**Kick-off: pneumatic hand rehabilitation glove**

People recovering from a stroke need their weak hand opened and closed many times a day, and therapists can't be there for all of it. We will make a pneumatic hand rehabilitation glove with its own pump unit, for home and clinic. We start with the right hand, size large. Plan for 20,000 sets a year. It is a middle-priced product: cost counts, but comfort and safety come first.

What it must do:

- Fit a hand about 190 mm long and 80 mm across the four fingers. In use the fingers may be held 25 mm apart, centre to centre.
- Take a limp hand from straight to a full fist and back. Finger joints bend 80, 95 and 60 degrees, thumb joints 30, 50 and 70. A full stroke takes at most 8 seconds each way.
- Let the helper leave any digit out of an exercise.
- Let go of the hand on pause, power off or a flat battery.
- Carry no electricity on the hand, and put nothing hard against the skin.
- Go onto a hand that can't open itself, with one helper.

Limits:

- The hand carries at most 300 g, including the line to the unit. The whole set weighs at most 750 g.
- The unit stands on a table within 150 x 130 x 65 mm, without what is plugged into it, and works with at least 0.9 m of line to the wrist.
- One charge gives an hour of exercise. It recharges overnight from a 5 V, 1 A USB supply. House rule: we charge lithium cells at 0.3 A at most.

We are a maker of sewn goods and moulded plastics. Hollow soft mouldings reach us in the shape that they keep in the resting glove; we don't bend, weld or heat-set them afterwards. Our sewing machines can't work round stiff parts, so plan the sewing accordingly.

# The design

**What the hand asks for**

The finger joints add up to 80 + 95 + 60 = 235 degrees, the thumb's to 150. A limp finger with its share of the glove, taken as 0.1 kg centred 50 mm out, asks 0.1 x 9.81 x 0.05 = 0.05 N m at its root. The glove needs that much in both directions, everywhere in the range.

I put one bellows on the back of each digit, over fabric that is meant to keep its length. Pressure lengthens the bellows and the digit curls; vacuum shortens it and the digit opens. The wearer's own joints are the pivots, so the glove needs no pins or bearings that would have to line up with them.

The alternative is pressure alone, with springs to open the hand. On a straight knuckle each spring would have to beat the folds' own pull toward their resting curl, about 0.11 N m by my estimate, and still lift the finger with 0.05. In the tight fist the air has only about 0.09 N m left there, so that glove wouldn't close. Vacuum it is.

With fingers 25 mm apart I can afford a crest of 19.5 mm; the valleys are 12.5 mm. I take the effective area as 164 mm2. At +120 kPa that pushes with 0.12 x 164 = 20 N, and at -80 kPa it pulls with 13 N. The bellows' axis lies 15.7 mm above the line where the fabric bends, which gives 0.31 and 0.21 N m before the folds' own stiffness.

The stiffest groups sit over the knuckles. My estimate leaves them 0.185 - 0.008 x 11.4 = 0.09 N m in the tight fist, and 0.206 - 0.11 = 0.10 N m on the straight finger. The other groups keep 0.11 to 0.14 N m. Even the 0.09 is nearly twice what the limp finger asks.

**A bellows that arrives already curled**

Soft mouldings must arrive in their resting shape, and I let the glove rest in a loose fist. An index bellows in one piece would curl through 196 degrees, far from the straight tube that a blow mould closes on. So I split each bellows into six groups of four folds, bent by 14, 34 or 50 degrees. Thirty groups come from six moulds, in a soft blow-moulding polyethylene with 0.5 mm walls. Each group but the last has a spigot, which plugs through the next one's 10 mm neck with 0.3 mm of interference on the diameter, and a bead catches behind the neck. The clip that holds the neck also closes the joint, and air pressure tightens it.

**Stiff mounts on soft cloth**

Seven PC-ABS mounts hold each bellows: a root clip, five clips and a tip cap. They are open on one side, so a neck snaps in sideways and a hinged cover isn't needed. The mouth is 0.7 mm a side narrower than the neck on the clips, 0.5 on the root clip, where a nipple stiffens the neck, and 0.95 on the tip cap, where the neck is empty.

Two pegs pass through the fabric into a plate below and are heat-staked flush. The end mounts take the bellows' thrust 15.5 mm above the fabric, so their pegs stand along the digit, 9 mm apart. The digits' backs are thinner than the wrap, so a 0.5 mm woven nylon stay under each takes the pegs' load: 20 N on two 4 mm collars is 20 / (2 x 4 x 0.5) = 5 N/mm2. Foam pads, 1.5 mm thick, cover the plates toward the skin.

The wrap is 2 mm loop-faced neoprene in two panels, stretched over heated pads because the ball of the thumb curves both ways. Blue neoprene covers the digits. Flat pieces are die-cut, except the elastic loops, whose edges a laser cuts and seals. The cuff opens under the little finger and closes with a flap, and three straps hook onto the flap, so the helper can open the wrap, lay it round the hand and slide the curled fingers into their pockets. Elastic loops and fingertip pockets hold the fingers to their backs.

**One line off the hand**

To leave a digit out, I could put five electric valves in the unit and run five hoses. A metre of 4 x 7 mm rubber hose weighs about 30 g, so four more would add 120 g and break the 300 g limit, even with no manifold on the wrist. I use one hose, a manifold on the wrist and a quarter-turn hand valve in each branch. No wire reaches the glove.

The valves are acetal with a silicone liner that the cock squeezes by a fifth; that seals, and it also holds the lever where it is set. A plain valve, once shut, would trap its digit's air and hold the digit softly. So the cock has a side port, which then opens the digit to the air through a 1.5 mm hole in the barrel. As drawn, this way opens at about 40 degrees of the quarter turn and the hose is cut off at about 47, so no setting of the lever traps the air. The valve tubes are bent so that the 30 mm levers pass each other. Tubes are stretched by 20 % over the barbs' shanks. The hose is also pinched by the manifold's cover and crimped, since it is the line that gets tugged.

**The unit**

One bought diaphragm pump of 4 l/min serves everything. A full stroke takes about 0.3 litres of free air: 4.5 s at free flow, and about 7 s once the flow falls with pressure. Two 3/2 solenoid valves choose between filling and emptying. A third valve is open unless its coil is on, and vents the glove. A sensor ends each stroke at the set level, and the pump's relief valve opens at 140 kPa.

The pump takes 5.5 W, a solenoid 0.9 and the vent valve 0.4, so I allow 7 W in all. An 18650 cell holds 3.7 x 2.6 = 9.6 Wh, which is 82 minutes.

Pump, valves and cell lie in the lower shell. The board stands above them on posts, right under the keys and lamps that it serves. Mounting it in the lid would pull its leads across the split at every service. As it is, the lid lifts off free, and four plugs with 2, 3, 4 and 6 ways can't be swapped. The shells are moulded in PC-ABS, 1.8 mm thick, with four screws. The hose plug locks by a quarter turn and seals on an O-ring.

**Order of work**

All the digits, panels and straps are sewn first, and the manifold's bare neoprene apron to the cuff, while nothing stiff is on the glove. Then the mounts are staked and padded. The bellows are plugged together, snapped in and leak-tested, and the valves and manifold follow. The manifold's base is staked to the apron like the mounts, with eight pegs and four of the clips' padded plates; sewn on, it would need two seams round stiff parts, both by hand. In the unit, the air circuit is plumbed on the bench, where each barb goes endwise into its tube, and is then laid into its cradles as one; only the sensor's barb follows later, with the board. A worn bellows can be snapped out and replaced without unpicking a seam.

**Against the brief**

- Hand size: the pads and digits are drawn for it; fit to be tested.
- Full range: to be tested on a jointed hand form; by calculation at least 0.09 N m is left for the hand throughout.
- Stroke within 8 s: about 7 s estimated, to be tested.
- Leaving out a digit: met, by its valve.
- Letting go: met. The unit's vent valve frees every digit whose hand valve is open, and a shut hand valve opens its digit to the air itself. The hand valves are still to be tested for leaks.
- No electricity on the hand: met. Nothing hard on the skin: every plate has a pad and the manifold lies on its apron. An apron 50 mm wide would leave the manifold's sides overhanging by up to 3 mm, so it stands out 4 mm beyond them and toward the forearm, and 1 mm where it is notched for the thumb's tube. To be tested on round and thin forearms.
- One helper: to be tested.
- Sewing before anything stiff goes on: met. The apron is sewn on bare, and the manifold's base is staked to it afterwards.
- Mass on the hand: about 245 g estimated, against 300. The set: I budgeted 596 g, but solid mounts and thick tubes bring my estimate to about 670 g. That is still under 750. Both masses are to be weighed.
- Unit: met, 135 x 115 x 57 mm over its feet. Line: met, about 1 m.
- An hour's exercise: met by calculation, 82 minutes. Charging: 2.6 / 0.29 = 9 hours, an overnight charge inside the house rule, but a slow one.
- Cost at 20,000 sets a year: not shown. Moulds, bought parts and the time for sewing and staking must be priced before release.

Weak spots remain. The plugged joints, the snap fits and the life of the folds need trials; the blown wall may thin to about 0.2 mm in places, so the parison must be thickened until the thinnest spot bears the relief valve's 140 kPa. A stiff digit that resists like 0.3 kg on its tip asks about 0.35 N m at the thumb's first bend, where I count on only 0.14, and every finger is short in the same way. The brief speaks of a limp hand; whether stiff ones must be served too is still to be asked of the buyer, and would take bellows with more area or a higher axis: the 0.14 is what the vacuum leaves for opening, which a higher pressure can't raise. The lower finger strap's seam may part at only a few newtons: its sewn end, drawn 5 to 10 mm wide, must become wider, and then needs a pull test.

design.py (build123d, millimetres) builds the pieces and their assembly, and ends with product, the parts list, where each made piece names the folder of its shop programs. Its other words: bodies: what moves as one, the first standing still; joins: how the copies of a body hold; joints: a tree, each at 0 in the pose drawn; holds_by: the pair that keeps a setting, or hand, or load; stops: copies that meet at the end of a range; cables: drawn only; order: each copy with the way it comes from, and how far; show: about six seconds of the product at work; stands: false if it is held, hung or bolted down; mounted: what a wall, door or bench holds; slings: cloth or cord fast to two bodies; bends: pressed aside as the other moves; yearly: how many are made in a year; spec: the ratings, loads, sizes and flows of such a product; drives: what moves each axis; tools: tool points with their payload. Part 1 of 3:

FILE: design.py
"""Pneumatic hand rehabilitation glove, right hand, worn with the fingers curled, and its pump unit."""

import functools
import math
from itertools import accumulate

from build123d import *


# A frame on the glove has -x toward the fingertips and +y away from the skin.
# A run is (length, bend): it goes toward -x and curls toward the skin.

# Bellows
CREST_D, VALLEY_D, NECK_D, FOLDS = 19.5, 12.5, 10, 4
CREST_R, VALLEY_R, FOLD_OVERRUN = 0.8, 0.5, 0.3  # the flanks would meet so far beyond a crest or valley
BELLOWS_WALL = 0.5
BEAD_D, BEAD_L, BEAD_CONE, TIP_NECK = 12, 2.5, 2.5, 3
# So the groups of folds are blown one by one, with the bend of a loose fist, in which they rest unstrained
# Each group's spigot plugs through the next one's neck, inside the clip that holds both; the air in it presses the joint tighter
SPIGOT_BITE, SPIGOT_BEAD, SPIGOT_NOSE, NECK_GAP, AIR_WAY = 0.3, 10.4, 3.4, 0.1, 5
SPIGOT_D = NECK_D - 2 * BELLOWS_WALL + SPIGOT_BITE
SECTIONS = {"Shallow folds": (25, 14), "Mid folds": (29, 14), "Deep folds": (25, 34), "Knuckle folds": (30, 50)}
TIPS = {"Tip folds": "Mid folds", "Thumb tip folds": "Deep folds"}  # the same folds, with a shut bead for the spigot
SECTIONS |= {tip: SECTIONS[folds] for tip, folds in TIPS.items()}
BELLOWS = {
    "thumb": ["Shallow folds"] * 4 + ["Deep folds", "Thumb tip folds"],
    "index": ["Shallow folds"] + ["Knuckle folds"] * 2 + ["Deep folds"] * 2 + ["Tip folds"],
    "middle": ["Shallow folds"] + ["Knuckle folds"] * 3 + ["Mid folds", "Tip folds"],
    "ring": ["Shallow folds"] + ["Knuckle folds"] * 3 + ["Mid folds", "Tip folds"],
    "little": ["Deep folds", "Shallow folds"] + ["Knuckle folds"] * 3 + ["Tip folds"],
}
DIGITS = list(BELLOWS)
FINGERS = DIGITS[1:]

# Clips, tip caps and their backing plates
CLIP_L, CLIP_W, CLIP_TOP, CLIP_R, EDGE_R = 7, 15, 8, 6, 0.4
RISE = 15.5  # from the fabric to the bellows' axis
MOUTH, MOUTH_FLARE, THROAT, LIP_END = 8.6, 11, 3, 5
ROOT_MOUTH, CAP_MOUTH = 9, 8.1  # the neck with the nipple in it gives less, and the last one, with no spigot in it, more
CAP_SIDE, CAP_DOME, CAP_R, CAP_WALL, CAP_FILLET = 8, 12, 4.5, 1.7, 0.8
FOOT_CORE, FOOT_CORE_DEEP = 3.2, 8
PEG_D, COLLAR_D, COLLAR_H, STAKE_D, STAKE_DEEP = 3, 4, 1.4, 4.6, 0.8  # the collar squeezes the black neoprene by 30 %, and the blue on its stay by 40 %
PEG_PITCH, END_PEG_PITCH, TOE = 7.5, 9, (14, 9, 1.6)  # an end mount bears the bellows' thrust on a toe, with its pegs along the digit
PLATE, END_PLATE, PLATE_LEAD, PAD_T, PAD_LAP = (7, 13.5, 1.4), (15.5, 10, 2), 0.2, 1.5, 0.5  # long, wide, thick
DRAFT = 1

# Fabric
BLACK_T, BLUE_T, HOOK_T, TAPE_T = 2, 1.5, 1, 0.8
STAY_T, STAY_SINK, STAY_W, STAY_TIP = 0.5, 0.45, 14.5, 8  # woven nylon under each digit's back makes it up to the wrap's thickness, and bears the pegs' 20 N with 5 N/mm2
SEAT = 10  # the flat that a clip's foot presses into the fabric
HOOD_MOUNT, HOOD_PAD = 4, 60  # a digit's back has the frame of this clip's foot, and is shaped on a pad so high
FINGER_W, INDEX_FLARE, FINGER_R, FINGER_TIP, FINGER_TIP_R = 19, 5, 4.5, 11, 9
FINGER_RIM = (6.5, 3)  # how far a finger's back comes down its sides at the middle phalanx, and at its root
TONGUE_W, TONGUE_END = 19, 18
POCKETS, POCKET_L, POCKET_DEEP, POCKET_TILT = {"Fingertip pocket": "middle", "Index pocket": "index"}, 37, 14, 6  # they end before the last clip
LOOPS, LOOP_L, LOOP_DEEP, LOOP_R, LOOP_HEM, LOOP_SINK = {"Finger loop": "middle", "Index loop": "index"}, 10, 22, 7.5, 4.5, 0.15  # an elastic loop holds the middle phalanx to its back
THUMB_W, THUMB_R, THUMB_TIP, THUMB_ROOT_DEEP = 26, 9, 16, 13
THUMB_RIM = [(-41, -32.5), (-37, -32.5), (-32, -26), (-25, -21.5), (-12, -20.5), (6, -22), (16, -21), (26, -16.5), (33, -16), (38.5, -19)]  # from its tip toward its root
SLEEVE, SLEEVE_L, SLEEVE_R, SLEEVE_SIDE, SLEEVE_SINK = Pos(-20, -16.5, 0), 37, 7, 5, 0.1
SEAM_W, SEAM_HIGH, SEAM_PITCH, SEAM_ZIGZAG, THUMB_SEAM_START, TOPSTITCH = 1.8, 0.3, 2, 0.8, 9, 3.5

# The digits on the hand
ROOTS = {  # the first neck of each bellows
    "thumb": Location((97.5, 43, 184), (89.5, 14, -42)),
    "index": Location((22.5, 95.5, 157.5), (-5, -9, -14)),
    "middle": Location((22.5, 98, 130.5), (-8.5, -6, -6)),
    "ring": Location((24, 95, 104.5), (-12.5, -6.5, -6)),
    "little": Location((49, 78.5, 55), (-52, -5, -16)),
}
LITTLE_TWISTS = (8, 19, -11, 0, 0, 0)  # at each later neck: its bellows winds from the edge of the hand onto the finger
LITTLE_LEANS = (-13, -17, -24, 0, 0, 0, 0)  # of its clips about their necks

# The wrap round the hand: x toward the wrist; its back and palm meet at y = 0, in a seam behind the thumb and an opening under the little finger
WRAP = Location((77, 59, 167), (0, 12, 0)) * Rot(-12, 0, 0)
CUFF_END, BINDING_W, BINDING_GAP, WRAP_STEP = 52, 7, 1, 6
PALM_EDGE = [(-5, -19), (6, -23.5), (20, -30), (35, -42), (45, -60), (49, -80), (50, -100), (45, -145)]  # from the thumb's opening over the heel of the hand, from the foot of the thumb's third clip
WEB_EDGE, RING_EDGE = [(-56, 22), (-58, 10), (-67, -3), (-81, -12)], (-52, -89)  # (x, z): the back's edge on its way to the index finger, and from the ring to the little finger
SIDE_EDGE = [(-46, 19), (-56, 14), (-60, 6), (-57, -2)]  # (x, y): the back's round end beside the little finger's knuckle
WRAP_ROWS = {  # x: (y, z) inside the fabric, from the palm over the thumb's ridge and the back, and round the little finger's edge
    -92: [(-30, -61), (-42, -12), (-46, 1), (-43, 11), (-31, 14), (0, 9), (24, -3), (28, -21), (30, -41), (29, -56), (32, -70), (30, -89), (27, -104), (19, -111), (2, -112), (-18, -91)],
    -72: [(-29, -61), (-41, -12), (-45, 1), (-44, 11), (-31, 15), (1, 12), (24, -3), (27.5, -21), (31, -37), (32.5, -55), (33.5, -70), (32, -90), (29, -105), (20, -111), (2, -110), (-18, -89)],
    -52: [(-28, -60), (-39, -12), (-44.5, 0), (-44.5, 11), (-30, 15.5), (2, 14), (20, -4), (24.5, -23), (30, -32), (33, -54), (35, -71), (34, -91), (31, -104), (20, -111), (3, -107), (-18, -87)],
    -35: [(-27, -59), (-37, -13), (-42, -1), (-43, 10.5), (-27, 15), (3, 14), (17, -5), (21.5, -22), (27, -31), (32, -52), (33, -69), (39.5, -91), (33, -102.5), (21.5, -109.5), (4, -103), (-18, -85)],
    -18: [(-27, -58), (-36, -14), (-39, -3), (-38, 8.5), (-22, 12.5), (4, 12), (16, -6), (22, -20), (27, -32), (32, -49), (31, -65), (42, -87), (34, -100.5), (22, -106), (4, -97), (-18, -81)],
    0: [(-27, -55), (-34, -17), (-36, -4), (-31, 5), (-17, 6.5), (5, 7), (16, -7), (22, -19), (26, -32), (29, -45), (29, -59), (35, -76), (28, -90), (18, -95), (1, -89), (-18, -77)],
    14: [(-28, -52), (-33.5, -17), (-35, -4), (-27, -1), (-14, -0.5), (5, 3), (16, -9), (22, -19), (26, -31), (28, -42), (29, -55), (26, -66), (18.5, -77.5), (13, -85), (-2, -84), (-18.5, -73)],
    28: [(-29, -48), (-33.5, -16), (-35, -3), (-27, 1.5), (-14, 1.5), (4, 0), (16, -10), (21, -19), (25, -30), (26, -40), (27.5, -50), (22.5, -59), (14, -70), (8, -77), (-4.5, -79), (-19.5, -69)],
    42: [(-29.5, -45), (-34, -14), (-35, 0), (-29, 5.5), (-16, 5), (2, -1), (15, -10), (20, -19), (24, -29), (25, -38), (26, -46), (21.5, -55), (13.5, -65), (6, -71), (-6.5, -73.5), (-21, -63.5)],
    58: [(-30, -41), (-35, -11), (-35, 2), (-32, 9), (-19, 8), (-1, -1), (13, -10), (19, -19), (23, -28), (24, -36), (24, -42), (20, -50), (13, -59), (4, -62), (-9, -67), (-22, -58)],
}

# The wrist flap is sewn to the cuff's back, laps over the opening and hooks onto the palm side; the straps hook onto the flap
FLAP = Location((90, 16, 127), (0, -6, 0)) * Plane(origin=(0, 0, 0), x_dir=(0, 0, -1), z_dir=(-1, 0, 0)).location
FLAP_RUNS, FLAP_HOOK_RUN = [(4, 0), (18, 42), (5, 0), (10.5, 49), (17, 0), (5, 12), (20, 0), (4, 5), (30, 0)], 6
FLAP_FRONT, FLAP_REAR, FLAP_R = 17, -23, 28
WIDE_W, NARROW_W, WIDE_SHOULDER = 36, 19, (40.5, 1, 7)  # the wide strap narrows to pass the thumb's web: from its round end, from its middle, radius
STRAPS = {  # the flap's run that it lies on, along it, toward the fingers, slant; its runs from the round end; the edges that a run ends with
    "Web strap": (8, 8, -13, -13, [(41, 0), (4, -6), (11, 0), (10, 96), (26, 0), (2, 3), (23.5, 0), (5, 85), (8, 0)], {6: (-6, 1.5)}),
    "Upper finger strap": (6, 8, -4, -10, [(25, 0), (7, 88), (30, 0), (10, -83), (53, 0), (10, 70), (10.7, 0), (5.3, 100), (10, 0)], {2: (0, 10), 4: (12, 17)}),
    "Lower finger strap": (4, 8, -4, -3, [(30, 0), (8, 76), (27, 0), (9, -71), (24, 0), (10, 70), (10.6, 0), (5.1, 95), (12, 0)], {2: (0, 10), 4: (22, 27), 8: (18.5, 28.5)}),
}
WIDE_PATCH, NARROW_PATCH, CUFF_PATCH = (24, 17, 26.5), (20, 11, 16.5), (28, 18)  # long, wide, centre from the strap's end
STITCH_PITCH, STITCH_W, STITCH_HIGH, STITCH_HOLE = 3, 0.6, 0.3, 1.2

# Air lines on the glove: tube 4 x 7 on barbs
TUBE_ID, TUBE_OD = 4, 7
BARB_L, AIR_D = 8, 2
BARB_GRIP = (0.4, 0.7, 0.1)  # how far the shank, ridge and tip stand beyond the bore; under pressure a silicone tube swells by 0.2
FLANGE_D, FLANGE_T, NIPPLE_BORE = 13, 1.5, 6
VALVE_BENDS = {"Valve tube": (12, 25), "Long valve tube": (28, 45), "Thumb valve tube": (19, 58)}  # between a nipple and its valve; they set the valves more than a lever's length apart, so that the levers pass each other
VALVE_TUBES = {"thumb": "Thumb valve tube", "index": "Long valve tube", "middle": "Valve tube", "ring": "Long valve tube", "little": "Valve tube"}
VALVE_AIM = {"thumb": 145, "index": 150, "middle": 92, "ring": 80, "little": 44}  # the way it bends: 0 toward the skin
BARREL_D, BARREL_H = 11, 11
LEVER_L, LEVER_W, LEVER_T, HUB_DOME = 30, 4.5, 2.2, 1.3
COCK_D, COCK_GROOVE, COCK_CORE, COCK_PLAY = 5.5, 0.27, 3, 0.1
LINER_D, LINER_T, LINER_L, LINER_PORT, LINER_KEY = 7.4, 1.2, 5.8, 2.4, (1.6, 0.6)  # the cock squeezes it by a fifth
STOP_H, STOP_ANGLE, VALVE_TURN = 1.6, 45, 90
FREE_PORT, FREE_HOLE = 2.6, 1.5  # a shut valve opens its digit to the air, through the cock's side port, the liner and the barrel; the port is wide enough to open before the hose is cut off

# Manifold: x toward the forearm, y away from the skin
MANIFOLD = Location((132.5, 63, 85), (0, 13, 0)) * Rot(-50, 0, 0)
MANIFOLD_L, MANIFOLD_H, MANIFOLD_BOW, MANIFOLD_R, MANIFOLD_DRAFT = 50, 18, 2.5, 6, 4
MANIFOLD_W, MANIFOLD_WALL = 56, 1.6
BASE_PLATES = [(x, z) for x in (-9, 15) for z in (-19, 19)]  # the base is staked to the apron with a clip's pegs, plate and pad at each of these, which pass the wrist flap's edge on their way in
APRON_RIM, APRON_NOTCH = 4, (10, 1)  # how far the apron stands out beyond the manifold; the width of its notch for the thumb's tube, and what stands out there
APRON_RUNS, APRON_W, APRON_END, DRIVER_HOLE = [(MANIFOLD_L + 1, 0), (4, -14), (22, 0)], 50, 38, 6  # the apron lies under the whole manifold, and then on the cuff
PORT_PITCH, PORT_Y, GALLERY_D, GALLERY_BORE, GALLERY_END = 12, 9, 8.4, 5, 4
GALLERY_PLUG, ELBOW_ANGLE, ELBOW_ROOT = (2.4, 1.4), 35, 5.8  # its spigot and flange; the thumb's barb leans toward the skin, so that its tube lies along the wrist
DIRECTOR_D, DIRECTOR_H = 7, 0.3  # the ridge on the gallery's end that melts as the plug is welded on ultrasonically
PORTS = {digit: (1.5 - k) * PORT_PITCH for k, digit in enumerate(FINGERS)}
REAR_PORTS = {"hose": -1.5 * PORT_PITCH}
BARB_ROOT = GALLERY_D / 2 + 1
MANIFOLD_SCREWS, SMALL_SCREW, SCREW_SEAT = [(12, -8), (12, 8)], (2.2, 6.5), 3.6
BRANCH_LEAD, BRANCH_PLAY = 15, 0.6  # a branch tube runs straight for so far from the gallery, and has room to bend in its notch
HOSE_R, HOSE_LEAD = 38, (31, 52)  # straight from the manifold, and from the plug
HOSE_NOTCH, CRIMP_RING = 6.3, (7.8, 6.8, 4)  # the cover pinches the hose, and a ring is crimped behind the barb's ridge
HOSE_ROUTE = [(200, 59, 41), (230, 105, 12), (246, 180, 3.5), (330, 330, 3.5), (455, 330, 3.5), (455, -22, 3.5)]  # 1 m in all

# Pump unit
UNIT = Pos(305, 100, 3)
UNIT_L, UNIT_W, UNIT_H, UNIT_R, UNIT_EDGE, UNIT_DRAFT, ROOM_DRAFT = 135, 115, 54, 30, 4, 4, 3
WALL, RIM, SPLIT, LIP_H, LIP_T, LIP_PLAY, RIB, BUTTRESS, ROOT_R, CROSSING_R = 1.8, 2.2, 26, 1.6, 0.9, 0.15, 1.3, 6, 0.6, 0.8
FACE_L, FACE_W, FACE_R, FACE_T = 121, 101, 23, 1
LID = UNIT_H - FACE_T - WALL
SHELL_SCREWS, SCREW = [(x, y) for x in (-52, 52) for y in (-39, 39)], (2.9, 9.5)
TOWER_D, TOWER_BORE, BOSS_D, BOSS_CORE, PILOT, PILOT_DEEP, CLEAR = 9, 6.2, 6, 3.4, 2.4, 9, 3.2
FOOT_D, FOOT_H = 10, 3
VENTS, VENT_L, VENT_W, VENT_PITCH, VENT_AT = 7, 14, 1.6, 4, (14, -29)
PUMP_AT, MOTOR_D, MOTOR_L, HEAD_D, HEAD_L, PUMP_PORT = (-31, -4, 20), 27.5, 36, 32, 26, 8
FOAM_T, FOAM_L, FOAM_TURN, FOAM_SQUEEZE, CLAMP_Y, CLAMP_SPAN, CLAMP_W, CLAMP_T = 2, 24, 350, 0.6, -17, 42, 9, 2.2
SOLENOID_X, SOLENOID_Y, SOLENOID, SOLENOID_PORT = (3.5, 23.5), 7.5, (12, 21, 13), 3.5
LINE_ID, LINE_OD, LINE_BARB, LINE_GRIP, LINE_R = 3, 6, 7, (0.2, 0.4, 0.1), 11
TEE_Y, TEE_HUB = -21, 3
VENT_VALVE, VENT_VALVE_Y = (10, 15, 12), -45.5
SENSOR, SENSOR_AT, SENSOR_PORT, SENSOR_BARB = (12, 12, 5), (42, -16), 2, 6.5  # XGZP6899
SENSOR_LINE_ID, SENSOR_LINE_OD, SENSOR_LINE_R, SENSOR_LOOP_Y = 2.5, 4.5, 9, -51
SOCKET_D, SOCKET_L, SOCKET_MOUTH, SOCKET_BORE, SOCKET_DEEP = 10.5, 14, 7.4, 6.7, 12
EARS, EARS_AT, EAR_BACKING = (2, 16, 6), 5, 3  # long, across, high; their place; the rib behind them
BAYONET_LAND, BAYONET_WINDOW, BAYONET_PLAY, BAYONET_TURN, LUG_W, LUG_SPAN = 2, 2.4, 0.25, 90, 2.5, 9.8
DETENT, DETENT_W, DETENT_AT = 0.3, 1.6, 2.1  # each lug clicks over a ridge at the end of its turn, with about 60 N mm for the two
PLUG_NOSE, PLUG_GRIP, PLUG_RIBS, PLUG_RIB_D, GROOVE, O_RING = (6.5, 11.5), (9, 13), 4, 10.6, (4.3, 2.2, 1.8), (4, 1.5)  # ISO 3601 ring 4 x 1.5
CELL_D, CELL_L, CELL_TAPE, END_PLAY = 18.6, 67, (48, 10, 2), 0.5  # IEC 18650 with its protection board, which reads the thermistor
CELL_AT, CELL_CLAMP_Y, CELL_CLAMP_SPAN = (40.5, 0, WALL + CELL_TAPE[2] - FOAM_SQUEEZE + CELL_D / 2), -12, 29
USB, USB_PLATE, USB_PLATE_AT = (8.9, 3.2, 7.4), (15, 6, 1.6), 4  # USB Type-C receptacle
BOARD, BOARD_R, BOARD_Z, BOARD_POST_D = (116, 68, 1.6), 4, 40.6, 7
BOARD_SCREWS = [(x, y) for x in (-54, 54) for y in (-27, 27)]
DISPLAY_AT, WINDOW = (0, 17), (52, 21)
KEYS, KEY_HOLE, SPRING_D = [(15 * k, -26) for k in range(-2, 3)], 9, 7
LEVEL_R, LEVEL_STEP, LEVEL_LOW = 70, 4.5, -9
LAMP_HOLE, WELL_WALL, WELL_GAP = 4.2, 1.1, 0.3  # each lamp has a white well of its own, which ends so far above the board
DIFFUSER, DIFFUSER_AT, DIFFUSER_R = (51, 17, 0.5), (0, -4), 2
LEVEL_LAMPS = [(LEVEL_R * math.sin(a), LEVEL_LOW + LEVEL_R * (1 - math.cos(a))) for a in (math.radians(LEVEL_STEP * k) for k in range(-4, 5))]
MODE_LAMPS = [(10 * k, 1) for k in (-1, 0, 1)]
LEADS, LEAD_Y = {"pump": (-45, 3), "valve": (-33, 6), "cell": (33, 2), "charge": (44, 4)}, 27.5  # JST PH 2.0: along the board's rear edge, and the ways that tell them apart


def run_end(length, bend):
    if not bend:
        return Pos(-length, 0, 0)
    radius = length / math.radians(bend)
    return Pos(0, -radius, 0) * Rot(0, 0, bend) * Pos(0, radius, 0)


def walk(runs):
    """The frame at the end of the runs."""
    return functools.reduce(lambda place, run: place * run_end(*run), runs, Location())


def path(runs):
    """The runs as lines and arcs."""
    edges = []
    for k, (length, bend) in enumerate(runs):
        a, b, c = ((walk(runs[:k]) * run_end(length * f, bend * f)).position for f in (0, 0.5, 1))
        edges.append(Edge.make_three_point_arc(a, b, c) if bend else Edge.make_line(a, c))
    return edges


def stations(runs, pitch):
    """Frames along the runs, a pitch apart."""
    ends = [0, *accumulate(length for length, _ in runs)]
    spots = [(k, s - ends[k]) for s in (pitch * (n + 0.5) for n in range(int(ends[-1] / pitch))) for k in range(len(runs)) if ends[k] < s <= ends[k + 1]]
    return [walk([*runs[:k], (s, runs[k][1] * s / runs[k][0])]) for k, s in spots]


def inset(runs, depth):
    """The runs of a layer that lies depth nearer the skin."""
    return [(length - depth * math.radians(bend), bend) for length, bend in runs]


@functools.cache
def necks(digit):
    """The seven necks of a digit's bellows, from its root; z is the axis that the next folds bend about."""
    twists = LITTLE_TWISTS if digit == "little" else (0,) * 6
    steps = [walk([(CLIP_L / 2, 0), SECTIONS[name], (CLIP_L / 2, 0)]) * Rot(twist, 0, 0) for name, twist in zip(BELLOWS[digit], twists)]
    return list(accumulate(steps, lambda place, step: place * step, initial=ROOTS[digit]))


def mounts(digit):
    """The six clips and the tip cap."""
    return [neck * Rot(lean * (digit == "little"), 0, 0) for neck, lean in zip(necks(digit), LITTLE_LEANS)]


def feet(digit):
    return [mount * Pos(0, -RISE, 0) for mount in mounts(digit)]


def fabric_bend(name):
    """The run of the fabric under a group of folds, between two seats."""
    length, bend = SECTIONS[name]
    radius = length / math.radians(bend) - RISE - (SEAT - CLIP_L) / 2 / math.tan(math.radians(bend / 2))
    return radius * math.radians(bend), bend


def fabric_runs(digit, first, last):
    """The fabric from the far edge of one seat to the near edge of a later one."""
    return [run for name in BELLOWS[digit][first:last] for run in ((SEAT, 0), fabric_bend(name))][1:]


def pegs(foot, end=False):
    """A clip's pegs stand across the digit, an end mount's along it."""
    return [foot * (Pos(side * END_PEG_PITCH / 2, 0, 0) if end else Pos(0, 0, side * PEG_PITCH / 2)) for side in (-1, 1)]


def peg_places(frame, digit, ks):
    """The pegs of some of a digit's mounts, seen from the frame of a piece of fabric."""
    return [peg for k in ks for peg in pegs(frame.inverse() * feet(digit)[k], k in (0, 6))]


def peg_holes(some_pegs, d=COLLAR_D):
    return [rod(d, peg * Pos(0, -6, 0) * Rot(-90, 0, 0), 10) for peg in some_pegs]


def ribbon(runs, z0, z1, tapers={}):
    """The outer face of a strip of fabric; tapers gives the edges that a flat run ends with."""
    faces = []
    for k, edge in enumerate(path(runs)):
        if k in tapers:
            faces.append(Face(Wire.make_polygon([edge @ end + Vector(0, 0, z) for end, z in ((0, z0), (1, tapers[k][0]), (1, tapers[k][1]), (0, z1))])))
            z0, z1 = tapers[k]
        else:
            faces.append(Face.extrude(edge.moved(Pos(0, 0, z0)), (0, 0, z1 - z0)))
    return Shell(faces)


def laminate(surface, thickness, outward):
    """Fabric of that thickness under the surface; outward is (a point on it, the way away from the skin)."""
    shell = Shell(surface.faces())
    face = shell.faces().sort_by_distance(outward[0])[0]
    return Solid.thicken(shell, -thickness * math.copysign(1, face.normal_at(outward[0]).dot(Vector(outward[1]))))


def prism(sketch, place, deep):
    """An outline drawn on the skin at place (its x along the run, its y across), reaching deep to both sides."""
    return Solid.extrude(sketch.face().moved(place * Pos(0, -deep, 0) * Rot(90, 0, 0)), place.y_axis.direction * 2 * deep)


def drafted(face, height, angle=DRAFT):
    """A face raised along its normal, narrowing by the angle."""
    return Solid.extrude_taper(face, face.normal_at() * height, angle)


def rod(d, place, length, angle=0):
    """A pin along the z of place."""
    return Solid.make_cone(d / 2, d / 2 - length * math.tan(math.radians(angle)), length, Plane(place)) if angle else Solid.make_cylinder(d / 2, length, Plane(place))


def half_space(place, size=600):
    """All that lies on the +x side of place."""
    return Solid.make_box(size, size, size, Plane(place * Pos(0, -size / 2, -size / 2)))


# Bellows

NECK_MOUTH = CLIP_L / 2 - NECK_GAP
RIDGES = [NECK_D, *[CREST_D + 2 * FOLD_OVERRUN, VALLEY_D - 2 * FOLD_OVERRUN] * FOLDS][:-1] + [NECK_D]
CLIMBS = [0, *accumulate(abs(a - b) / 2 for a, b in zip(RIDGES, RIDGES[1:]))]  # all flanks have one slope


def flank_depth(name, side):
    """How far the inside lies under a flank, along the radius, on the outside (1) or inside (-1) of the bend."""
    length, bend = SECTIONS[name]
    along = length + side * (CREST_D + VALLEY_D) / 4 * math.radians(bend)
    return BELLOWS_WALL * math.hypot(along, CLIMBS[-1]) / along


def fold_station(name, along):
    """The frame so far along a group of folds from its first clip."""
    length, bend = SECTIONS[name]
    return Pos(-CLIP_L / 2, 0, 0) * run_end(along, bend * along / length)


def folds_end(name):
    return fold_station(name, SECTIONS[name][0])


def spigot_outline(wall=0.0):
    """From x = 0 through a neck to the bead that catches behind it; with wall, its inside."""
    r, bead, past, nose = SPIGOT_D / 2 - wall, SPIGOT_BEAD / 2 - wall, -CLIP_L - 0.4 * wall, wall - CLIP_L - SPIGOT_NOSE
    return [(past - 0.3, r), (past - 0.9, bead), (0.3 * wall - CLIP_L - 1.5, bead), (nose, r - 0.6 + 0.45 * wall), (nose, 0)]


def bead_outline(wall=0.0):
    """From x = 0 through the tip cap's jaws to the shut bead behind them; with wall, its inside."""
    neck, bead, rim = NECK_D / 2 - wall, BEAD_D / 2 - wall, -TIP_NECK - BEAD_L
    return [(-TIP_NECK - 0.1 - wall, neck), (-TIP_NECK - 0.5 - wall, bead), (rim + 1, bead), (rim + wall / 4, bead - 0.5), (rim - BEAD_CONE + wall, 2), (rim - BEAD_CONE + wall, 0)]


def fold_form(name, wall=0.0):
    """The outside of a group of folds from its open neck to its far end, or with wall its room."""
    length, inside, mitre = SECTIONS[name][0], bool(wall), 0.35 * wall
    outer, inner = (flank_depth(name, side) * inside for side in (1, -1))
    neck = [(place, NECK_D - 2 * wall) for place in (Pos(NECK_MOUTH, 0, 0), fold_station(name, 0) * Pos(-mitre, 0, 0))]
    folds = [(fold_station(name, length * climb / CLIMBS[-1]) * Pos(0, (inner - outer) / 2, 0), d - inner - outer) for climb, d in zip(CLIMBS[1:-1], RIDGES[1:-1])]
    end = bead_outline(wall) if name in TIPS else spigot_outline(wall)
    end_r = end[0][1]
    rings = [*neck, *folds, (folds_end(name) * Pos(mitre, 0, 0), 2 * end_r)]
    with BuildPart() as form:
        add(Solid.make_loft([Wire.make_circle(d / 2, Plane(place * Plane.YZ.location)) for place, d in rings], ruled=True))
        for ridges, radius in ((folds[::2], CREST_R - wall), (folds[1::2], VALLEY_R + wall)):
            rims = [edge for edge in form.edges() if edge.is_closed]
            fillet([min(rims, key=lambda rim: (rim.center(CenterOf.MASS) - place.position).length) for place, _ in ridges], radius)
        add(turned([(mitre, 0), (mitre, end_r), *end]).moved(folds_end(name)))
    return form.part


def air_way(name):
    """Where the spigot's nose is pierced; z points into it."""
    return folds_end(name) * Pos(-CLIP_L - SPIGOT_NOSE - 1, 0, 0) * Rot(0, 90, 0)


def make_folds(name):
    with BuildPart() as folds:
        add(fold_form(name))
        add(fold_form(name, BELLOWS_WALL), mode=Mode.SUBTRACT)
        if name not in TIPS:
            add(rod(AIR_WAY, air_way(name), SPIGOT_NOSE), mode=Mode.SUBTRACT)
    return folds.part


SOLE = Pos(0, -RISE, 0)


def foot_core():
    """A pin cores the foot from below."""
    return rod(FOOT_CORE, SOLE * up(0, -1, 0), FOOT_CORE_DEEP + 1, DRAFT)


def studs(end, staked):
    """A mount's two pegs. Each passes through the plate, and a hot tool spreads its end flush into the countersink."""
    r, head, length = PEG_D / 2, STAKE_D / 2, COLLAR_H + (END_PLATE if end else PLATE)[2]
    spare = STAKE_DEEP * ((head**2 + head * r + r**2) / 3 / r**2 - 1)
    tip = [(r, STAKE_DEEP - length), (head, -length), (0, -length)] if staked else [(r, 0.3 - length - spare), (r - 0.3, -length - spare), (0, -length - spare)]
    return [upright([(0, 0.2), (COLLAR_D / 2, 0.2), (COLLAR_D / 2, -COLLAR_H), (r, -COLLAR_H), *tip]).moved(peg) for peg in pegs(SOLE, end)]


def toe():
    with BuildPart() as flange:
        with BuildSketch(Plane(SOLE * up(0, 0, 0))):
            RectangleRounded(TOE[0], TOE[1], 2)
        extrude(amount=TOE[2], taper=5)
    return flange.part


def clip_form(mouth):
    with BuildPart() as clip:
        with BuildSketch(Plane.YZ) as arch:
            with Locations(((CLIP_TOP - RISE) / 2, 0)):
                Rectangle(CLIP_TOP + RISE, CLIP_W)
            fillet(arch.vertices().group_by(Axis.X)[-1], CLIP_R)
            fillet(arch.vertices().group_by(Axis.X)[0], 0.5)
            Circle(NECK_D / 2, mode=Mode.SUBTRACT)
            jaw = [(mouth / 2, 0), (mouth / 2, THROAT), (MOUTH_FLARE / 2, LIP_END), (CLIP_TOP + 1, LIP_END), (CLIP_TOP + 1, CLIP_W)]
            Polygon(*jaw, (-MOUTH_FLARE / 2 - 1, CLIP_W), (-MOUTH_FLARE / 2 - 1, CLIP_W / 2), (-mouth / 2, THROAT), (-mouth / 2, 0), align=None, mode=Mode.SUBTRACT)
        extrude(amount=CLIP_L / 2, both=True, taper=DRAFT)
        fillet([edge for end in (0, -1) for edge in clip.faces().sort_by(Axis.X)[end].edges()], EDGE_R)
    return clip.part


def make_clip(root=False, staked=True):
    with BuildPart() as clip:
        add(clip_form(ROOT_MOUTH if root else MOUTH))
        if root:
            add(toe())
        add(studs(root, staked))
        add(foot_core(), mode=Mode.SUBTRACT)
    return clip.part


def cap_jaws():
    """The slot that the bellows' last neck snaps into."""
    with BuildPart() as room:
        with BuildSketch(Plane.YZ.offset(CLIP_L / 2 + 1)):
            Circle(NECK_D / 2)
            jaw = [(CAP_MOUTH / 2, 0), (CAP_MOUTH / 2, THROAT + 0.5), (MOUTH_FLARE / 2 - 0.3, LIP_END), (MOUTH_FLARE / 2 - 0.3, CLIP_W / 2 + 1)]
            Polygon(*jaw, *((-y, z) for y, z in jaw[::-1]), align=None)
        extrude(amount=-TIP_NECK - 1.5)
    return room.part


def cap_profile(z=0.0, wall=0.0):
    """The cap as seen from the side, or with wall its room behind the jaws."""
    front, rear = CLIP_L / 2 - TIP_NECK * bool(wall), CLIP_L / 2 - CAP_SIDE + wall / 2
    top, foot = (rear, CLIP_TOP - wall), (rear, wall - RISE)
    with BuildSketch(Plane.XY.offset(z)) as profile:
        with BuildLine():
            Polyline(foot, (front, foot[1]), (front, top[1]), top)
            ThreePointArc(top, (CLIP_L / 2 - CAP_DOME + wall, (CLIP_TOP - RISE) / 2), foot)
        make_face()
        if wall:
            fillet(profile.vertices().group_by(Axis.Y)[0], 1.5 * CAP_FILLET)
    return profile.sketch


def cap_room():
    """The cap is hollow and open to the side, and the bellows' bead lies in it."""
    with BuildPart() as room:
        extrude(cap_profile(CLIP_W / 2, CAP_WALL), amount=(CLIP_W + BEAD_D) / 2 + 0.1, dir=(0, 0, -1), taper=0.6)
        fillet(room.edges().group_by(Axis.Z)[0].sort_by(Axis.Y)[-1], CAP_R - CAP_WALL)
        floor = room.faces().sort_by(Axis.Z)[0]
        fillet(floor.edges().sort_by(Axis.Y)[:-1], CAP_FILLET)
    return room.part


def cap_form():
    with BuildPart() as cap:
        extrude(cap_profile(), amount=CLIP_W / 2, both=True, taper=DRAFT)
        fillet(cap.edges().group_by(Axis.Z)[0].sort_by(Axis.Y)[-1], CAP_R)
        add([cap_jaws(), cap_room()], mode=Mode.SUBTRACT)
    return cap.part


def make_tip_cap(staked=True):
    with BuildPart() as cap:
        add([cap_form(), toe(), *studs(True, staked)])
    return cap.part


def plate_holes(end=False):
    r, thick = PEG_D / 2 + 0.05, (END_PLATE if end else PLATE)[2]
    return [upright([(0, 0), (r + PLATE_LEAD, 0), (r, -PLATE_LEAD), (r, STAKE_DEEP - thick + 0.05), (STAKE_D / 2, -thick), (0, -thick)]).moved(peg) for peg in pegs(Location(), end)]


def make_plate(end=False):
    """It lies under the fabric, on the collars of a mount's pegs"""
    length, width, thick = END_PLATE if end else PLATE
    with BuildPart() as plate:
        with BuildSketch(Plane.XZ):
            RectangleRounded(length, width, min(length, width) / 2 - 0.5)
        extrude(amount=thick, taper=2)
        fillet(plate.edges().group_by(Axis.Y)[0], 0.5)
        add(plate_holes(end), mode=Mode.SUBTRACT)
    return plate.part


def make_pad(end=False):
    """Self-adhesive neoprene between a plate and the skin"""
    length, width, _ = END_PLATE if end else PLATE
    with BuildPart() as pad:
        with BuildSketch(Plane.XZ):
            RectangleRounded(length + 2 * PAD_LAP, width + 2 * PAD_LAP, min(length, width) / 2)
        extrude(amount=PAD_T)
    return pad.part


# Fabric of the digits

OUT = ((0, 0, 0), (0, 1, 0))


def local_feet(digit, first, last):
    return [feet(digit)[first].inverse() * foot for foot in feet(digit)[first : last + 1]]


def seam_mount(digit):
    """The mount beyond which a digit's back begins."""
    return 2 if digit == "thumb" else 3


def hood_place(digit):
    return feet(digit)[HOOD_MOUNT]


def hood_foot(digit, k):
    return hood_place(digit).inverse() * feet(digit)[k]


def hood_root(digit):
    return hood_foot(digit, seam_mount(digit)) * Pos(-SEAT / 2, 0, 0)


def hood_edges(digit):
    return (-THUMB_W / 2, THUMB_W / 2) if digit == "thumb" else (-FINGER_W / 2, FINGER_W / 2 + INDEX_FLARE * (digit == "index"))


def hood_runs(digit, tip):
    """The crest of a digit's back, from its root to so far beyond the middle of the tip cap."""
    return [*fabric_runs(digit, seam_mount(digit), 6), (SEAT / 2 + tip, 0)]


def hood_pegs(digit):
    return peg_places(hood_place(digit), digit, range(seam_mount(digit) + 1, 7))


def hood_form(digit, depth):
    """A ridge with round shoulders, and on a finger a round tip; depth shrinks it all round."""
    radius, tip = (THUMB_R, THUMB_TIP) if digit == "thumb" else (FINGER_R, FINGER_TIP)
    runs, (z0, z1) = [(SEAT / 2, 0), *hood_runs(digit, tip - depth)], hood_edges(digit)
    start = hood_foot(digit, seam_mount(digit))
    crest = [edge.moved(start * Pos(0, -depth, 0)) for edge in path(inset(runs, depth))]
    heel, nose = (start * Pos(0, -2 * radius, 0)).position, (start * walk(runs)).y_axis.intersect(Plane.XZ.offset(HOOD_PAD))
    with BuildPart() as ridge:
        with BuildSketch(Plane.XY.offset(z0 + depth)):
            with BuildLine():
                add(crest)
                Polyline(crest[-1] @ 1, nose, (heel.X, -HOOD_PAD), heel, crest[0] @ 0)
            make_face()
        extrude(amount=z1 - z0 - 2 * depth, dir=(0, 0, 1))

        def over(line):
            return [edge for edge in ridge.edges() if all(line.distance_to((*tuple(edge @ t)[:2], 0)) < 1e-4 for t in (0.3, 0.7))]

        if digit in FINGERS:
            fillet([edge for edge in over(Edge.make_line(crest[-1] @ 1, nose)) if abs((edge % 0).Z) < 0.5], FINGER_TIP_R - depth)
        ends = [crest[0] @ 0] + [crest[-1] @ 1] * (digit == "thumb")
        fillet([edge for edge in over(Wire(crest)) if all(math.dist(tuple(edge @ 0.5)[:2], tuple(end)[:2]) > 0.1 for end in ends)], radius - depth)
    return ridge.part


POCKET = Pos(-FINGER_TIP, -FINGER_R - 0.2, 0) * Rot(180, 0, 0) * Rot(0, 0, POCKET_TILT)  # on the rim of a finger's back, from the tip cap's foot


def hood_rim(digit):
    """The rim as seen from the side, from the tip to the root. A finger's is straight where the pocket is sewn to it."""
    if digit == "thumb":
        return [Edge.make_spline([Vector(point) for point in THUMB_RIM] + [(hood_root(digit) * Pos(0, -THUMB_ROOT_DEEP, 0)).position])]
    pocket, root = hood_foot(digit, 6) * POCKET, hood_root(digit) * Pos(0, -FINGER_RIM[1], 0)
    tip, mouth = ((pocket * Pos(x, 0, 0)).position for x in (-2, POCKET_L))
    return [Edge.make_line(tip, mouth), Edge.make_spline([mouth, Vector(0, -FINGER_RIM[0]), root.position], [pocket.x_axis.direction, (root * Rot(0, 0, 25)).x_axis.direction])]


def hood_outline(digit):
    """What the trimming knife leaves of a digit's back."""
    rim, root = hood_rim(digit), (hood_root(digit) * Pos(0, 10, 0)).position
    with BuildSketch() as outline:
        with BuildLine():
            add(rim)
            Polyline(rim[-1] @ 1, root, (root.X, 15), ((rim[0] @ 0).X, 15), rim[0] @ 0)
        make_face()
    return outline.face()


def make_digit_back(digit):
    with BuildPart() as back:
        add(hood_form(digit, 0))
        add(hood_form(digit, BLUE_T), mode=Mode.SUBTRACT)
        extrude(hood_outline(digit), amount=THUMB_W, both=True, mode=Mode.INTERSECT)
        add(peg_holes(hood_pegs(digit)), mode=Mode.SUBTRACT)
    return back.part


def make_stay(digit):
    """Tape under the crest of a digit's back, bar-tacked at both ends"""
    runs = hood_runs(digit, STAY_TIP)
    with BuildSketch() as corners:
        Rectangle(STAY_W, STAY_W + 2)
        with Locations((STAY_W / 2, 0)):
            Circle(STAY_W / 2 + 0.005, mode=Mode.SUBTRACT)
    tape = Shell((ribbon(runs, -STAY_W / 2, STAY_W / 2) - prism(corners.sketch, walk(runs), 3)).faces()).moved(hood_root(digit))
    with BuildPart() as stay:
        add(laminate(tape, BLUE_T - STAY_SINK + STAY_T, OUT))
        add(laminate(tape, BLUE_T - STAY_SINK, OUT), mode=Mode.SUBTRACT)
        add(peg_holes(hood_pegs(digit)), mode=Mode.SUBTRACT)
    return stay.part


def make_seam(digit):
    """Overlock stitching along the rim of a digit's back, and across its root."""
    rim, start = Wire(hood_rim(digit)), THUMB_SEAM_START * (digit == "thumb")
    count = round(2 * (rim.length - start) / SEAM_PITCH)
    spots = [(start + (rim.length - start) * k / count) / rim.length for k in range(count + 1)]

    def beside(spot, by):
        return rim @ spot + Vector(0, 0, 1).cross(rim % spot) * by

    with BuildSketch() as lanes:
        Polygon(*(beside(spot, -1) for spot in spots), *(beside(spot, SEAM_W - SEAM_ZIGZAG * (k % 2)) for k, spot in enumerate(spots[::-1])), align=None)
        with Locations(hood_root(digit)):
            Rectangle(2 * SEAM_W, 4 * THUMB_R)
            if digit == "thumb":
                with Locations((-TOPSTITCH, 0)):
                    Rectangle(STITCH_W, 4 * THUMB_R)
        add(hood_outline(digit), mode=Mode.INTERSECT)
    with BuildPart() as seam:
        add(hood_form(digit, -SEAM_HIGH))
        add(hood_form(digit, 0), mode=Mode.SUBTRACT)
        extrude(lanes.sketch.moved(Pos(0, 0, -THUMB_W)), amount=2 * THUMB_W, dir=(0, 0, 1), mode=Mode.INTERSECT)
    return seam.part


def tongue_skin(digit, margin=0.0):
    """The outer face of the tongue over a knuckle, from the second clip to the fourth, less a margin at its sides and root."""
    seats = local_feet(digit, 1, 3)
    corners = [Plane(seat * Rot(-90, 0, 0)) for seat in seats]
    with BuildPart() as last:  # the knuckle that it is laid over
        with Locations(seats[1]):
            Box(160, 160, 46)
        for plane in corners:
            split(bisect_by=plane, keep=Keep.BOTTOM)
        for a, b in zip(corners, corners[1:]):
            crease = [e for e in last.edges().filter_by(GeomType.LINE) if all(abs(p.to_local_coords(e @ t).Z) < 1e-4 for p in (a, b) for t in (0, 1))][0]
            room = min(crease.distance_to((s * Pos(x, 0, z)).position) for s in seats for x in (-SEAT / 2, SEAT / 2) for z in (-CLIP_W / 2, CLIP_W / 2))
            fillet(crease, max(2.1 * BLACK_T, (room - 0.1) / math.tan(math.radians(a.z_dir.get_angle(b.z_dir) / 2))))
    skin = Shell([f for f in last.faces() if f.geom_type == GeomType.CYLINDER or any(f.normal_at().dot(p.z_dir) > 0.99999 and abs(p.to_local_coords(f.center()).Z) < 1e-4 for p in corners)])
    for place in (seats[0] * Pos(-SEAT / 2 - margin, 0, 0), seats[2] * Pos(-SEAT / 2, 0, 0) * Rot(0, 180, 0)):
        skin -= Solid.make_box(200, 16, 200, Plane(place * Pos(0, -8, -100)))
    for side in (-1, 1):
        a, b = ((seat * Pos(0, 0, side * (wide / 2 - margin))).position for seat, wide in ((seats[0], TONGUE_W), (seats[2], TONGUE_END)))
        normal = (b - a).cross(seats[1].position - (seats[0].position + seats[2].position) / 2).normalized()
        skin = Shell(skin.faces()) - half_space(Plane(a, x_dir=normal * math.copysign(1, side * normal.Z), z_dir=b - a).location)
    return skin, (seats[1].position, seats[1].y_axis.direction)


def make_tongue(digit):
    skin, outward = tongue_skin(digit)
    with BuildPart() as tongue:
        add(laminate(skin, BLACK_T, outward))
        add(peg_holes(peg_places(feet(digit)[1], digit, (2, 3))), mode=Mode.SUBTRACT)
    return tongue.part


def make_tongue_seam(digit):
    """Overlock stitching along a tongue's edges, and across its root."""
    (skin, outward), (middle, _) = tongue_skin(digit), tongue_skin(digit, (TONGUE_END - CLIP_W) / 2 - 0.1)
    with BuildPart() as seam:
        add(laminate(skin, -SEAM_HIGH, outward))
        add(laminate(middle, -2 * SEAM_HIGH, outward), mode=Mode.SUBTRACT)
    return seam.part


def band(width, side, radius, length, thickness, ends=()):
    """A U of tape whose sides hang from y = 0; it is as long as that along x, and as wide as that across z. Its ends may be turned in."""
    half = [*ends, (side, 0), (radius * math.pi / 2, 90)]
    start = Plane((0, 0, -width / 2), x_dir=(0, 1, 0), z_dir=(-1, 0, 0)).location * walk(ends).inverse()
    with BuildPart() as tape:
        add(laminate(ribbon([*half, (width - 2 * radius, 0), *half[::-1]], -length, 0).moved(start), thickness, ((1, -1, width / 2), (0, 0, 1))))
    return tape.part


def make_thumb_sleeve():
    """The pocket's underside, sewn inside the thumb's back."""
    return band(THUMB_W - 2 * (BLUE_T - SLEEVE_SINK), SLEEVE_SIDE, SLEEVE_R, SLEEVE_L, BLUE_T)


def make_loop(name):
    """Both ends are turned in under the finger's back, and sewn to its stay."""
    z0, z1 = hood_edges(LOOPS[name])
    return band(z1 - z0 - 2 * BLUE_T, LOOP_DEEP - FINGER_R - LOOP_R, LOOP_R, LOOP_L, TAPE_T, [(LOOP_HEM, 0), ((FINGER_R - BLUE_T) * math.pi / 2, 90)])


def loop_place(digit):
    """It lies on a chord of the finger's back, just beyond the clip's seat."""
    length, bend = inset([fabric_bend(BELLOWS[digit][HOOD_MOUNT])], BLUE_T)[0]
    return hood_place(digit) * Pos(-SEAT / 2, -BLUE_T, 0) * Rot(0, 0, bend * LOOP_L / length / 2) * Pos(-LOOP_L, BLUE_T + LOOP_SINK - FINGER_R, sum(hood_edges(digit)) / 2)

def pocket_form(name, depth):
    """A fingertip's pocket: its tip is at x = 0, its mouth toward +x, and its rim at y = 0"""
    z0, z1 = hood_edges(POCKETS[name])
    with BuildPart() as form:
        with BuildSketch() as side:
            with Locations((depth, -5)):
                Rectangle(POCKET_L + 10, POCKET_DEEP + 5 - depth, align=Align.MIN)
            fillet(side.vertices().group_by(Axis.Y)[-1].sort_by(Axis.X)[0], POCKET_DEEP - 0.5 - depth)
        extrude(amount=(z1 - z0) / 2 - depth, both=True)
        fillet([edge for edge in form.edges() if abs(edge.center().Z) > 1 and edge.center().X < POCKET_L and edge.center().Y > -4.9], FINGER_TIP_R - depth)
    return form.part


def make_pocket(name):
    """The overlock stitching joins it edge to edge with the finger's back."""
    with BuildPart() as pocket:
        add(pocket_form(name, 0))
        add(pocket_form(name, BLUE_T), mode=Mode.SUBTRACT)
        Box(2 * POCKET_L, 2 * POCKET_DEEP, 2 * FINGER_W, align=(Align.CENTER, Align.MIN, Align.CENTER), mode=Mode.INTERSECT)
    return pocket.part


def pocket_place(digit):
    return feet(digit)[6] * Pos(0, 0, sum(hood_edges(digit)) / 2) * POCKET


# The wrap


def wrap_ring(x):
    """The inside of the wrap, all round the hand."""
    xs, rows = list(WRAP_ROWS), list(WRAP_ROWS.values())
    spacing = [0, *accumulate(sum(math.dist(row[k - 1], row[k % len(row)]) for row in rows) for k in range(1, len(rows[0]) + 1))]
    lines = [Edge.make_spline([(at, *point) for at, point in zip(xs, column)], parameters=xs) for column in zip(*rows)]
    points = [Vector(line.geom_adaptor().Value(x)) for line in lines]
    heading = ((points[1] - points[0]) / spacing[1] + (points[0] - points[-1]) / (spacing[-1] - spacing[-2])) / 2
    return Wire([Edge.make_spline([*points, points[0]], [heading, heading], parameters=spacing, scale=False)])


@functools.cache
def wrap_form():
    """The pad that the wrap's back and palm are stretched over."""
    return Solid.make_loft([wrap_ring(x) for x in range(min(WRAP_ROWS), max(WRAP_ROWS) + 1, WRAP_STEP)])


@functools.cache
def wrap_skin(thickness):
    """The pad with a layer of that thickness on it."""
    side, around, along = wrap_form().faces().sort_by(SortBy.AREA)[-1], 64, 26
    rings = []
    for row in range(along):
        spots = [(side.position_at(k / around, row / (along - 1)), side.normal_at(k / around, row / (along - 1))) for k in range(around)]
        points = [p + Vector(0, n.Y, n.Z) * (thickness / (n.Y**2 + n.Z**2)) for p, n in spots]
        rings.append(Wire([Edge.make_spline(points, periodic=True, parameters=list(range(around + 1)))]))
    return Solid.make_loft(rings)


def wrap_layer(room, inner, outer):
    """What lies in the room between two heights over the pad."""
    with BuildPart() as layer:
        add(room)
        add(wrap_skin(outer), mode=Mode.INTERSECT)
        add(wrap_skin(inner) if inner else wrap_form(), mode=Mode.SUBTRACT)
    return layer.part


def wrap_side(side):
    """The room of the back (1) or the palm (-1)."""
    front = min(WRAP_ROWS) + 1
    return Solid.make_box(CUFF_END - front, 60, 160, Plane((front, 30 * (side - 1), -130)))


def offcut(edges):
    """What a knife takes away: all that lies ahead of an edge."""
    start, end = edges[0] @ 0, edges[-1] @ 1
    with BuildSketch() as waste:
        with BuildLine():
            add(edges)
            Polyline(end, (-100, end.Y), (-100, start.Y), start)
        make_face()
    return waste.face()


def stroke(place, outline, low, high):
    """The room that a knife of that outline clears along the z of its place."""
    return Solid.extrude(outline.moved(place * Pos(0, 0, low)), place.z_axis.direction * (high - low))


def back_knives():
    """One cuts the back's front edge along the tongues' roots; one, from the side, the little finger's and the round end beside it."""
    roots = [(WRAP.inverse() * feet(digit)[1] * Pos(-SEAT / 2, 0, side * TONGUE_W / 2)).position for digit in FINGERS for side in (1, -1)]
    plan, side = [Vector(p.X, p.Z) for p in roots[:-1]], [Vector(p.X, p.Y) for p in roots[-2:]]
    with BuildLine() as front:
        Spline(*WEB_EDGE, plan[0])
        Polyline(*plan[:-1])
        Spline(plan[-2], RING_EDGE, plan[-1])
    with BuildLine() as end:
        Polyline(side[0] + Vector(0, 10), *side)
        Spline(side[1], *SIDE_EDGE)
    return [(Plane.XZ.location, offcut([front.wire()]), -50, 1), (Location(), offcut([end.wire()]), -125, roots[-2].Z + 0.5)]


def palm_edge():
    """It begins under the rim of the thumb's back."""
    lip = (hood_foot("thumb", 2).inverse() * Pos(*THUMB_RIM[-1])).position
    return Edge.make_spline([Vector(lip.X, lip.Y), *map(Vector, PALM_EDGE)])


THUMB_SEAT = WRAP.inverse() * feet("thumb")[2]


def palm_knives():
    with BuildLine() as front:
        Polyline((-SEAT / 2, 20), (-SEAT / 2, -THUMB_ROOT_DEEP), palm_edge() @ 0)
        add(palm_edge())
    return [(THUMB_SEAT, offcut([front.wire()]), -70, 40)]


def back_pegs():
    return [peg for digit in FINGERS for peg in peg_places(WRAP, digit, (0, 1))]


def palm_pegs():
    return peg_places(WRAP, "thumb", range(3))


def wrap_panel(side, knives, some_pegs):
    with BuildPart() as panel:
        add(wrap_layer(wrap_side(side) - [stroke(*knife) for knife in knives], 0, BLACK_T))
        add(peg_holes(some_pegs), mode=Mode.SUBTRACT)
    return panel.part


def make_hand_back():
    return wrap_panel(1, back_knives(), back_pegs())


def make_palm():
    """It covers the heel of the hand and the ball of the thumb."""
    return wrap_panel(-1, palm_knives(), palm_pegs())


def make_gusset_binding():
    """Tape along the palm's whole front edge, from the thumb's opening on."""
    edge = palm_edge()

    def beside(spot, by):
        return edge @ spot + Vector(0, 0, 1).cross(edge % spot) * by

    count = int(edge.length / (STITCH_PITCH + STITCH_HOLE))
    with BuildSketch() as tape:
        with BuildLine():
            add(edge)
            far = Spline((-SEAT / 2, -THUMB_ROOT_DEEP), *(beside(k / count, BINDING_W) for k in range(3, count + 1, 2)))
            Line(far @ 0, edge @ 0)
            Line(far @ 1, edge @ 1)
        make_face()
        with Locations(*(beside(k / count, BINDING_W / 2) for k in range(2, count - 11))):
            Circle(STITCH_HOLE / 2, mode=Mode.SUBTRACT)
    return wrap_layer(stroke(THUMB_SEAT, tape.face(), -15, 25) & wrap_side(-1), BLACK_T, BLACK_T + TAPE_T)


def make_back_binding():
    """Tape along the wrap's edge below the little finger, as far as the cuff."""
    pitch, length = STITCH_PITCH + STITCH_HOLE, -min(x for x, _ in SIDE_EDGE)
    with BuildSketch() as tape:
        Rectangle(length + 5, BINDING_W, align=(Align.MAX, Align.MIN))
        add(back_knives()[1][1], mode=Mode.SUBTRACT)
        with Locations((-length / 2, BINDING_W / 2)), GridLocations(pitch, 0, int(length / pitch) - 1, 1):
            Circle(STITCH_HOLE / 2, mode=Mode.SUBTRACT)
    return wrap_layer(stroke(Location(), tape.face(), -125, -60), BLACK_T, BLACK_T + TAPE_T)


def make_wrist_binding():
    """Tape round the wrist; its ends meet at the cuff's opening."""
    with BuildPart() as room, Locations((CUFF_END - BINDING_W / 2, 0, -30)):
        Box(BINDING_W, 100, 100)
        Box(BINDING_W, BINDING_GAP, 50, align=(Align.CENTER, Align.CENTER, Align.MAX), mode=Mode.SUBTRACT)
    side, middle = wrap_form().faces().sort_by(SortBy.AREA)[-1], wrap_ring(CUFF_END - BINDING_W / 2)
    count = int(middle.length / (STITCH_PITCH + STITCH_HOLE))
    with BuildPart() as binding:
        add(wrap_layer(room.part, BLACK_T, BLACK_T + TAPE_T))
        needles = [Plane(spot, z_dir=side.normal_at(spot)).location for spot in (middle @ ((k + 0.5) / count) for k in range(count)) if spot.Z > -30 or abs(spot.Y) > STITCH_PITCH]
        add([rod(STITCH_HOLE, needle, 2 * BLACK_T) for needle in needles], mode=Mode.SUBTRACT)
    return binding.part


FLAP_ROOT = FLAP * walk([*FLAP_RUNS[:FLAP_HOOK_RUN], (FLAP_RUNS[FLAP_HOOK_RUN][0] / 2, 0)]).inverse()


def flap_outline(shrink=0.0, lift=0.0):
    skin = ribbon(inset(FLAP_RUNS, -lift), FLAP_REAR + shrink, FLAP_FRONT).moved(Pos(0, lift, 0))
    with BuildSketch() as corner:
        with Locations((0, FLAP_REAR)):
            Rectangle(2 * FLAP_R, 200)
        with Locations((shrink, FLAP_REAR + shrink - 0.005)):
            RectangleRounded(200, 200, FLAP_R - shrink, align=(Align.MIN, Align.MIN), mode=Mode.SUBTRACT)
    return Shell((skin - prism(corner.sketch, walk(FLAP_RUNS), 4)).faces())


def make_wrist_flap():
    with BuildPart() as flap:
        add(laminate(flap_outline(), BLACK_T, ((-1, 0, 0), (0, 1, 0))))
    return flap.part


def make_flap_binding():
    """Tape along the flap's free edge."""
    with BuildPart() as binding:
        add(laminate(flap_outline(0, TAPE_T), TAPE_T, ((-1, TAPE_T, 0), (0, 1, 0))))
        add(laminate(flap_outline(BINDING_W, 2), 4, ((-1, 2, 0), (0, 1, 0))), mode=Mode.SUBTRACT)
        pitch, radius = STITCH_PITCH + STITCH_HOLE, FLAP_R - BINDING_W / 2
        straight = [*FLAP_RUNS[:-1], (FLAP_RUNS[-1][0] - FLAP_R, 0)]
        corner = walk(straight) * Pos(0, 0, FLAP_REAR + FLAP_R)
        needles = [place * Pos(0, 0, FLAP_REAR + BINDING_W / 2) for place in stations(straight, pitch)]
        needles += [corner * Rot(0, math.degrees(k * pitch / radius), 0) * Pos(0, 0, -radius) for k in range(int(1.8 * radius / pitch) + 1)]
        add([rod(STITCH_HOLE, needle * Pos(0, -1, 0) * Rot(-90, 0, 0), 3) for needle in needles], mode=Mode.SUBTRACT)
    return binding.part


def strap_place(name):
    """The outer face of a strap at its round end."""
    run, across, along, slant = STRAPS[name][:4]
    return FLAP_ROOT * walk([*FLAP_RUNS[:run], (across, 0)]) * Pos(0, HOOK_T + BLUE_T, along) * Rot(0, 90 + slant, 0)


def make_strap(name):
    wide = WIDE_W if name == "Web strap" else NARROW_W
    runs, tapers = STRAPS[name][4:]
    with BuildSketch() as end:
        Rectangle(wide, wide + 2)
        with Locations((-wide / 2, 0)):
            Circle(wide / 2 + 0.005, mode=Mode.SUBTRACT)
    skin = Shell((ribbon(runs, -wide / 2, wide / 2, tapers) - prism(end.sketch, Location(), 3)).faces())
    if name == "Web strap":
        along, across, radius = WIDE_SHOULDER
        with BuildSketch() as neck:
            Polygon((-3 * wide, across), (-along, across), (-along, wide / 2 + 0.005), (0, wide / 2 + 0.005), (0, wide), (-3 * wide, wide), align=None)
            fillet([corner for corner in neck.vertices() if math.isclose(corner.X, -along)], radius)
        skin = Shell((skin - prism(neck.sketch, Location(), 100)).faces())
    with BuildPart() as strap:
        add(laminate(skin, BLUE_T, ((-10, 0, 0), (0, 1, 0))))
    return strap.part


def make_hook_patch(size):
    with BuildPart() as patch:
        with BuildSketch(Plane.XZ):
            RectangleRounded(size[0] + 2, size[1] + 2, 2)
        extrude(amount=HOOK_T)
    return patch.part


def make_box_stitch(size):
    """The thread that holds a hook patch."""
    with BuildPart() as stitch:
        with BuildSketch(Plane.XZ):
            RectangleRounded(size[0] + STITCH_W, size[1] + STITCH_W, 2)
            RectangleRounded(size[0] - STITCH_W, size[1] - STITCH_W, 2 - STITCH_W, mode=Mode.SUBTRACT)
        extrude(amount=-STITCH_HIGH)
        with BuildSketch(Plane.XZ.offset(-STITCH_HIGH)):
            for count, spacing, turn in ((size[0], size[1], 0), (size[1], size[0], 90)):
                with Locations(Rot(0, 0, turn)), GridLocations(STITCH_PITCH, spacing, int(count / STITCH_PITCH) - 1, 2):
                    Rectangle(0.8, 2 * STITCH_W)
        extrude(amount=STITCH_HIGH * 0.7, mode=Mode.SUBTRACT)
    return stitch.part


# Air lines on the glove


def barb_outline(x, d=TUBE_ID, length=BARB_L, grip=BARB_GRIP):
    """Half the outline of a hose barb along x, from its root to its tip."""
    shank, ridge, tip = (d / 2 + beyond for beyond in grip)
    return [(x, shank), (x + length - 3.5, shank), (x + length - 3.2, ridge), (x + length, tip)]


def turned(outline):
    """A body of revolution about x."""
    with BuildPart() as body:
        with BuildSketch():
            Polygon(*outline, align=None)
        revolve(axis=Axis.X)
    return body.part


def barb(root, d=TUBE_ID, length=BARB_L, grip=BARB_GRIP):
    return turned([(0, 0), (0, d / 2 + grip[0]), *barb_outline(root, d, length, grip)[1:], (root + length, 0)])


def bore(d, x0, x1):
    """A drafted bore along x that is d wide at x0 and opens toward x1."""
    return turned([(x0, 0), (x0, d / 2), (x1, d / 2 + abs(x1 - x0) * math.tan(math.radians(0.6))), (x1, 0)])


NIPPLE_END, NIPPLE_NOSE = CLIP_L / 2 + FLANGE_T, -CLIP_L / 2 - SPIGOT_NOSE


def nipple_room():
    with BuildPart() as room:
        add(bore(NIPPLE_BORE, CLIP_L / 2, NIPPLE_NOSE))
        add(bore(AIR_D, NIPPLE_END + BARB_L, CLIP_L / 2))
    return room.part


def make_inlet_nipple():
    """It plugs through the bellows' first neck, and its flange bears on the root clip."""
    spigot = [(x + CLIP_L / 2, r) for x, r in spigot_outline()[::-1]]
    with BuildPart() as nipple:
        add(turned([*spigot, (CLIP_L / 2, SPIGOT_D / 2), (CLIP_L / 2, FLANGE_D / 2), (NIPPLE_END - 0.3, FLANGE_D / 2), *barb_outline(NIPPLE_END), (NIPPLE_END + BARB_L, 0)]))
        add(nipple_room(), mode=Mode.SUBTRACT)
    return nipple.part


def sector(r0, r1, y0, y1, first, last):
    """Part of a ring about the valve's upright axis."""
    return Solid.revolve(Face(Wire.make_polygon([(r0, y0), (r1, y0), (r1, y1), (r0, y1)])), last - first, Axis.Y).moved(Rot(0, first, 0))


def cock_radius(y):
    return COCK_D / 2 + y * math.tan(math.radians(DRAFT / 2))


def upright(outline):
    """A body of revolution about y, from (radius, y)."""
    return turned([(y, r) for r, y in outline]).moved(Rot(0, 0, 90))


def liner_keys(play, low, high):
    """Two ribs keep the liner from turning with the cock."""
    with BuildPart() as keys:
        with BuildSketch(Plane.XZ.offset(-high)):
            Rectangle(LINER_KEY[0] + 2 * play, LINER_D + 2 * (LINER_KEY[1] + play))
        extrude(amount=high - low, taper=DRAFT * bool(play))
    return keys.part


def cock_seat():
    """The room for the liner, with a floor that the cock's bead snaps through."""
    top, floor, hole = BARREL_H / 2, STOP_H - BARREL_H / 2, cock_radius(-BARREL_H / 2) - COCK_GROOVE + COCK_PLAY
    with BuildPart() as seat:
        add(upright([(0, -top), (hole, -top), (hole + 0.3, floor), (LINER_D / 2 - 0.04, floor), (LINER_D / 2 + 0.06, top), (0, top)]))
        add(liner_keys(0.1, -LINER_L / 2, top))
    return seat.part
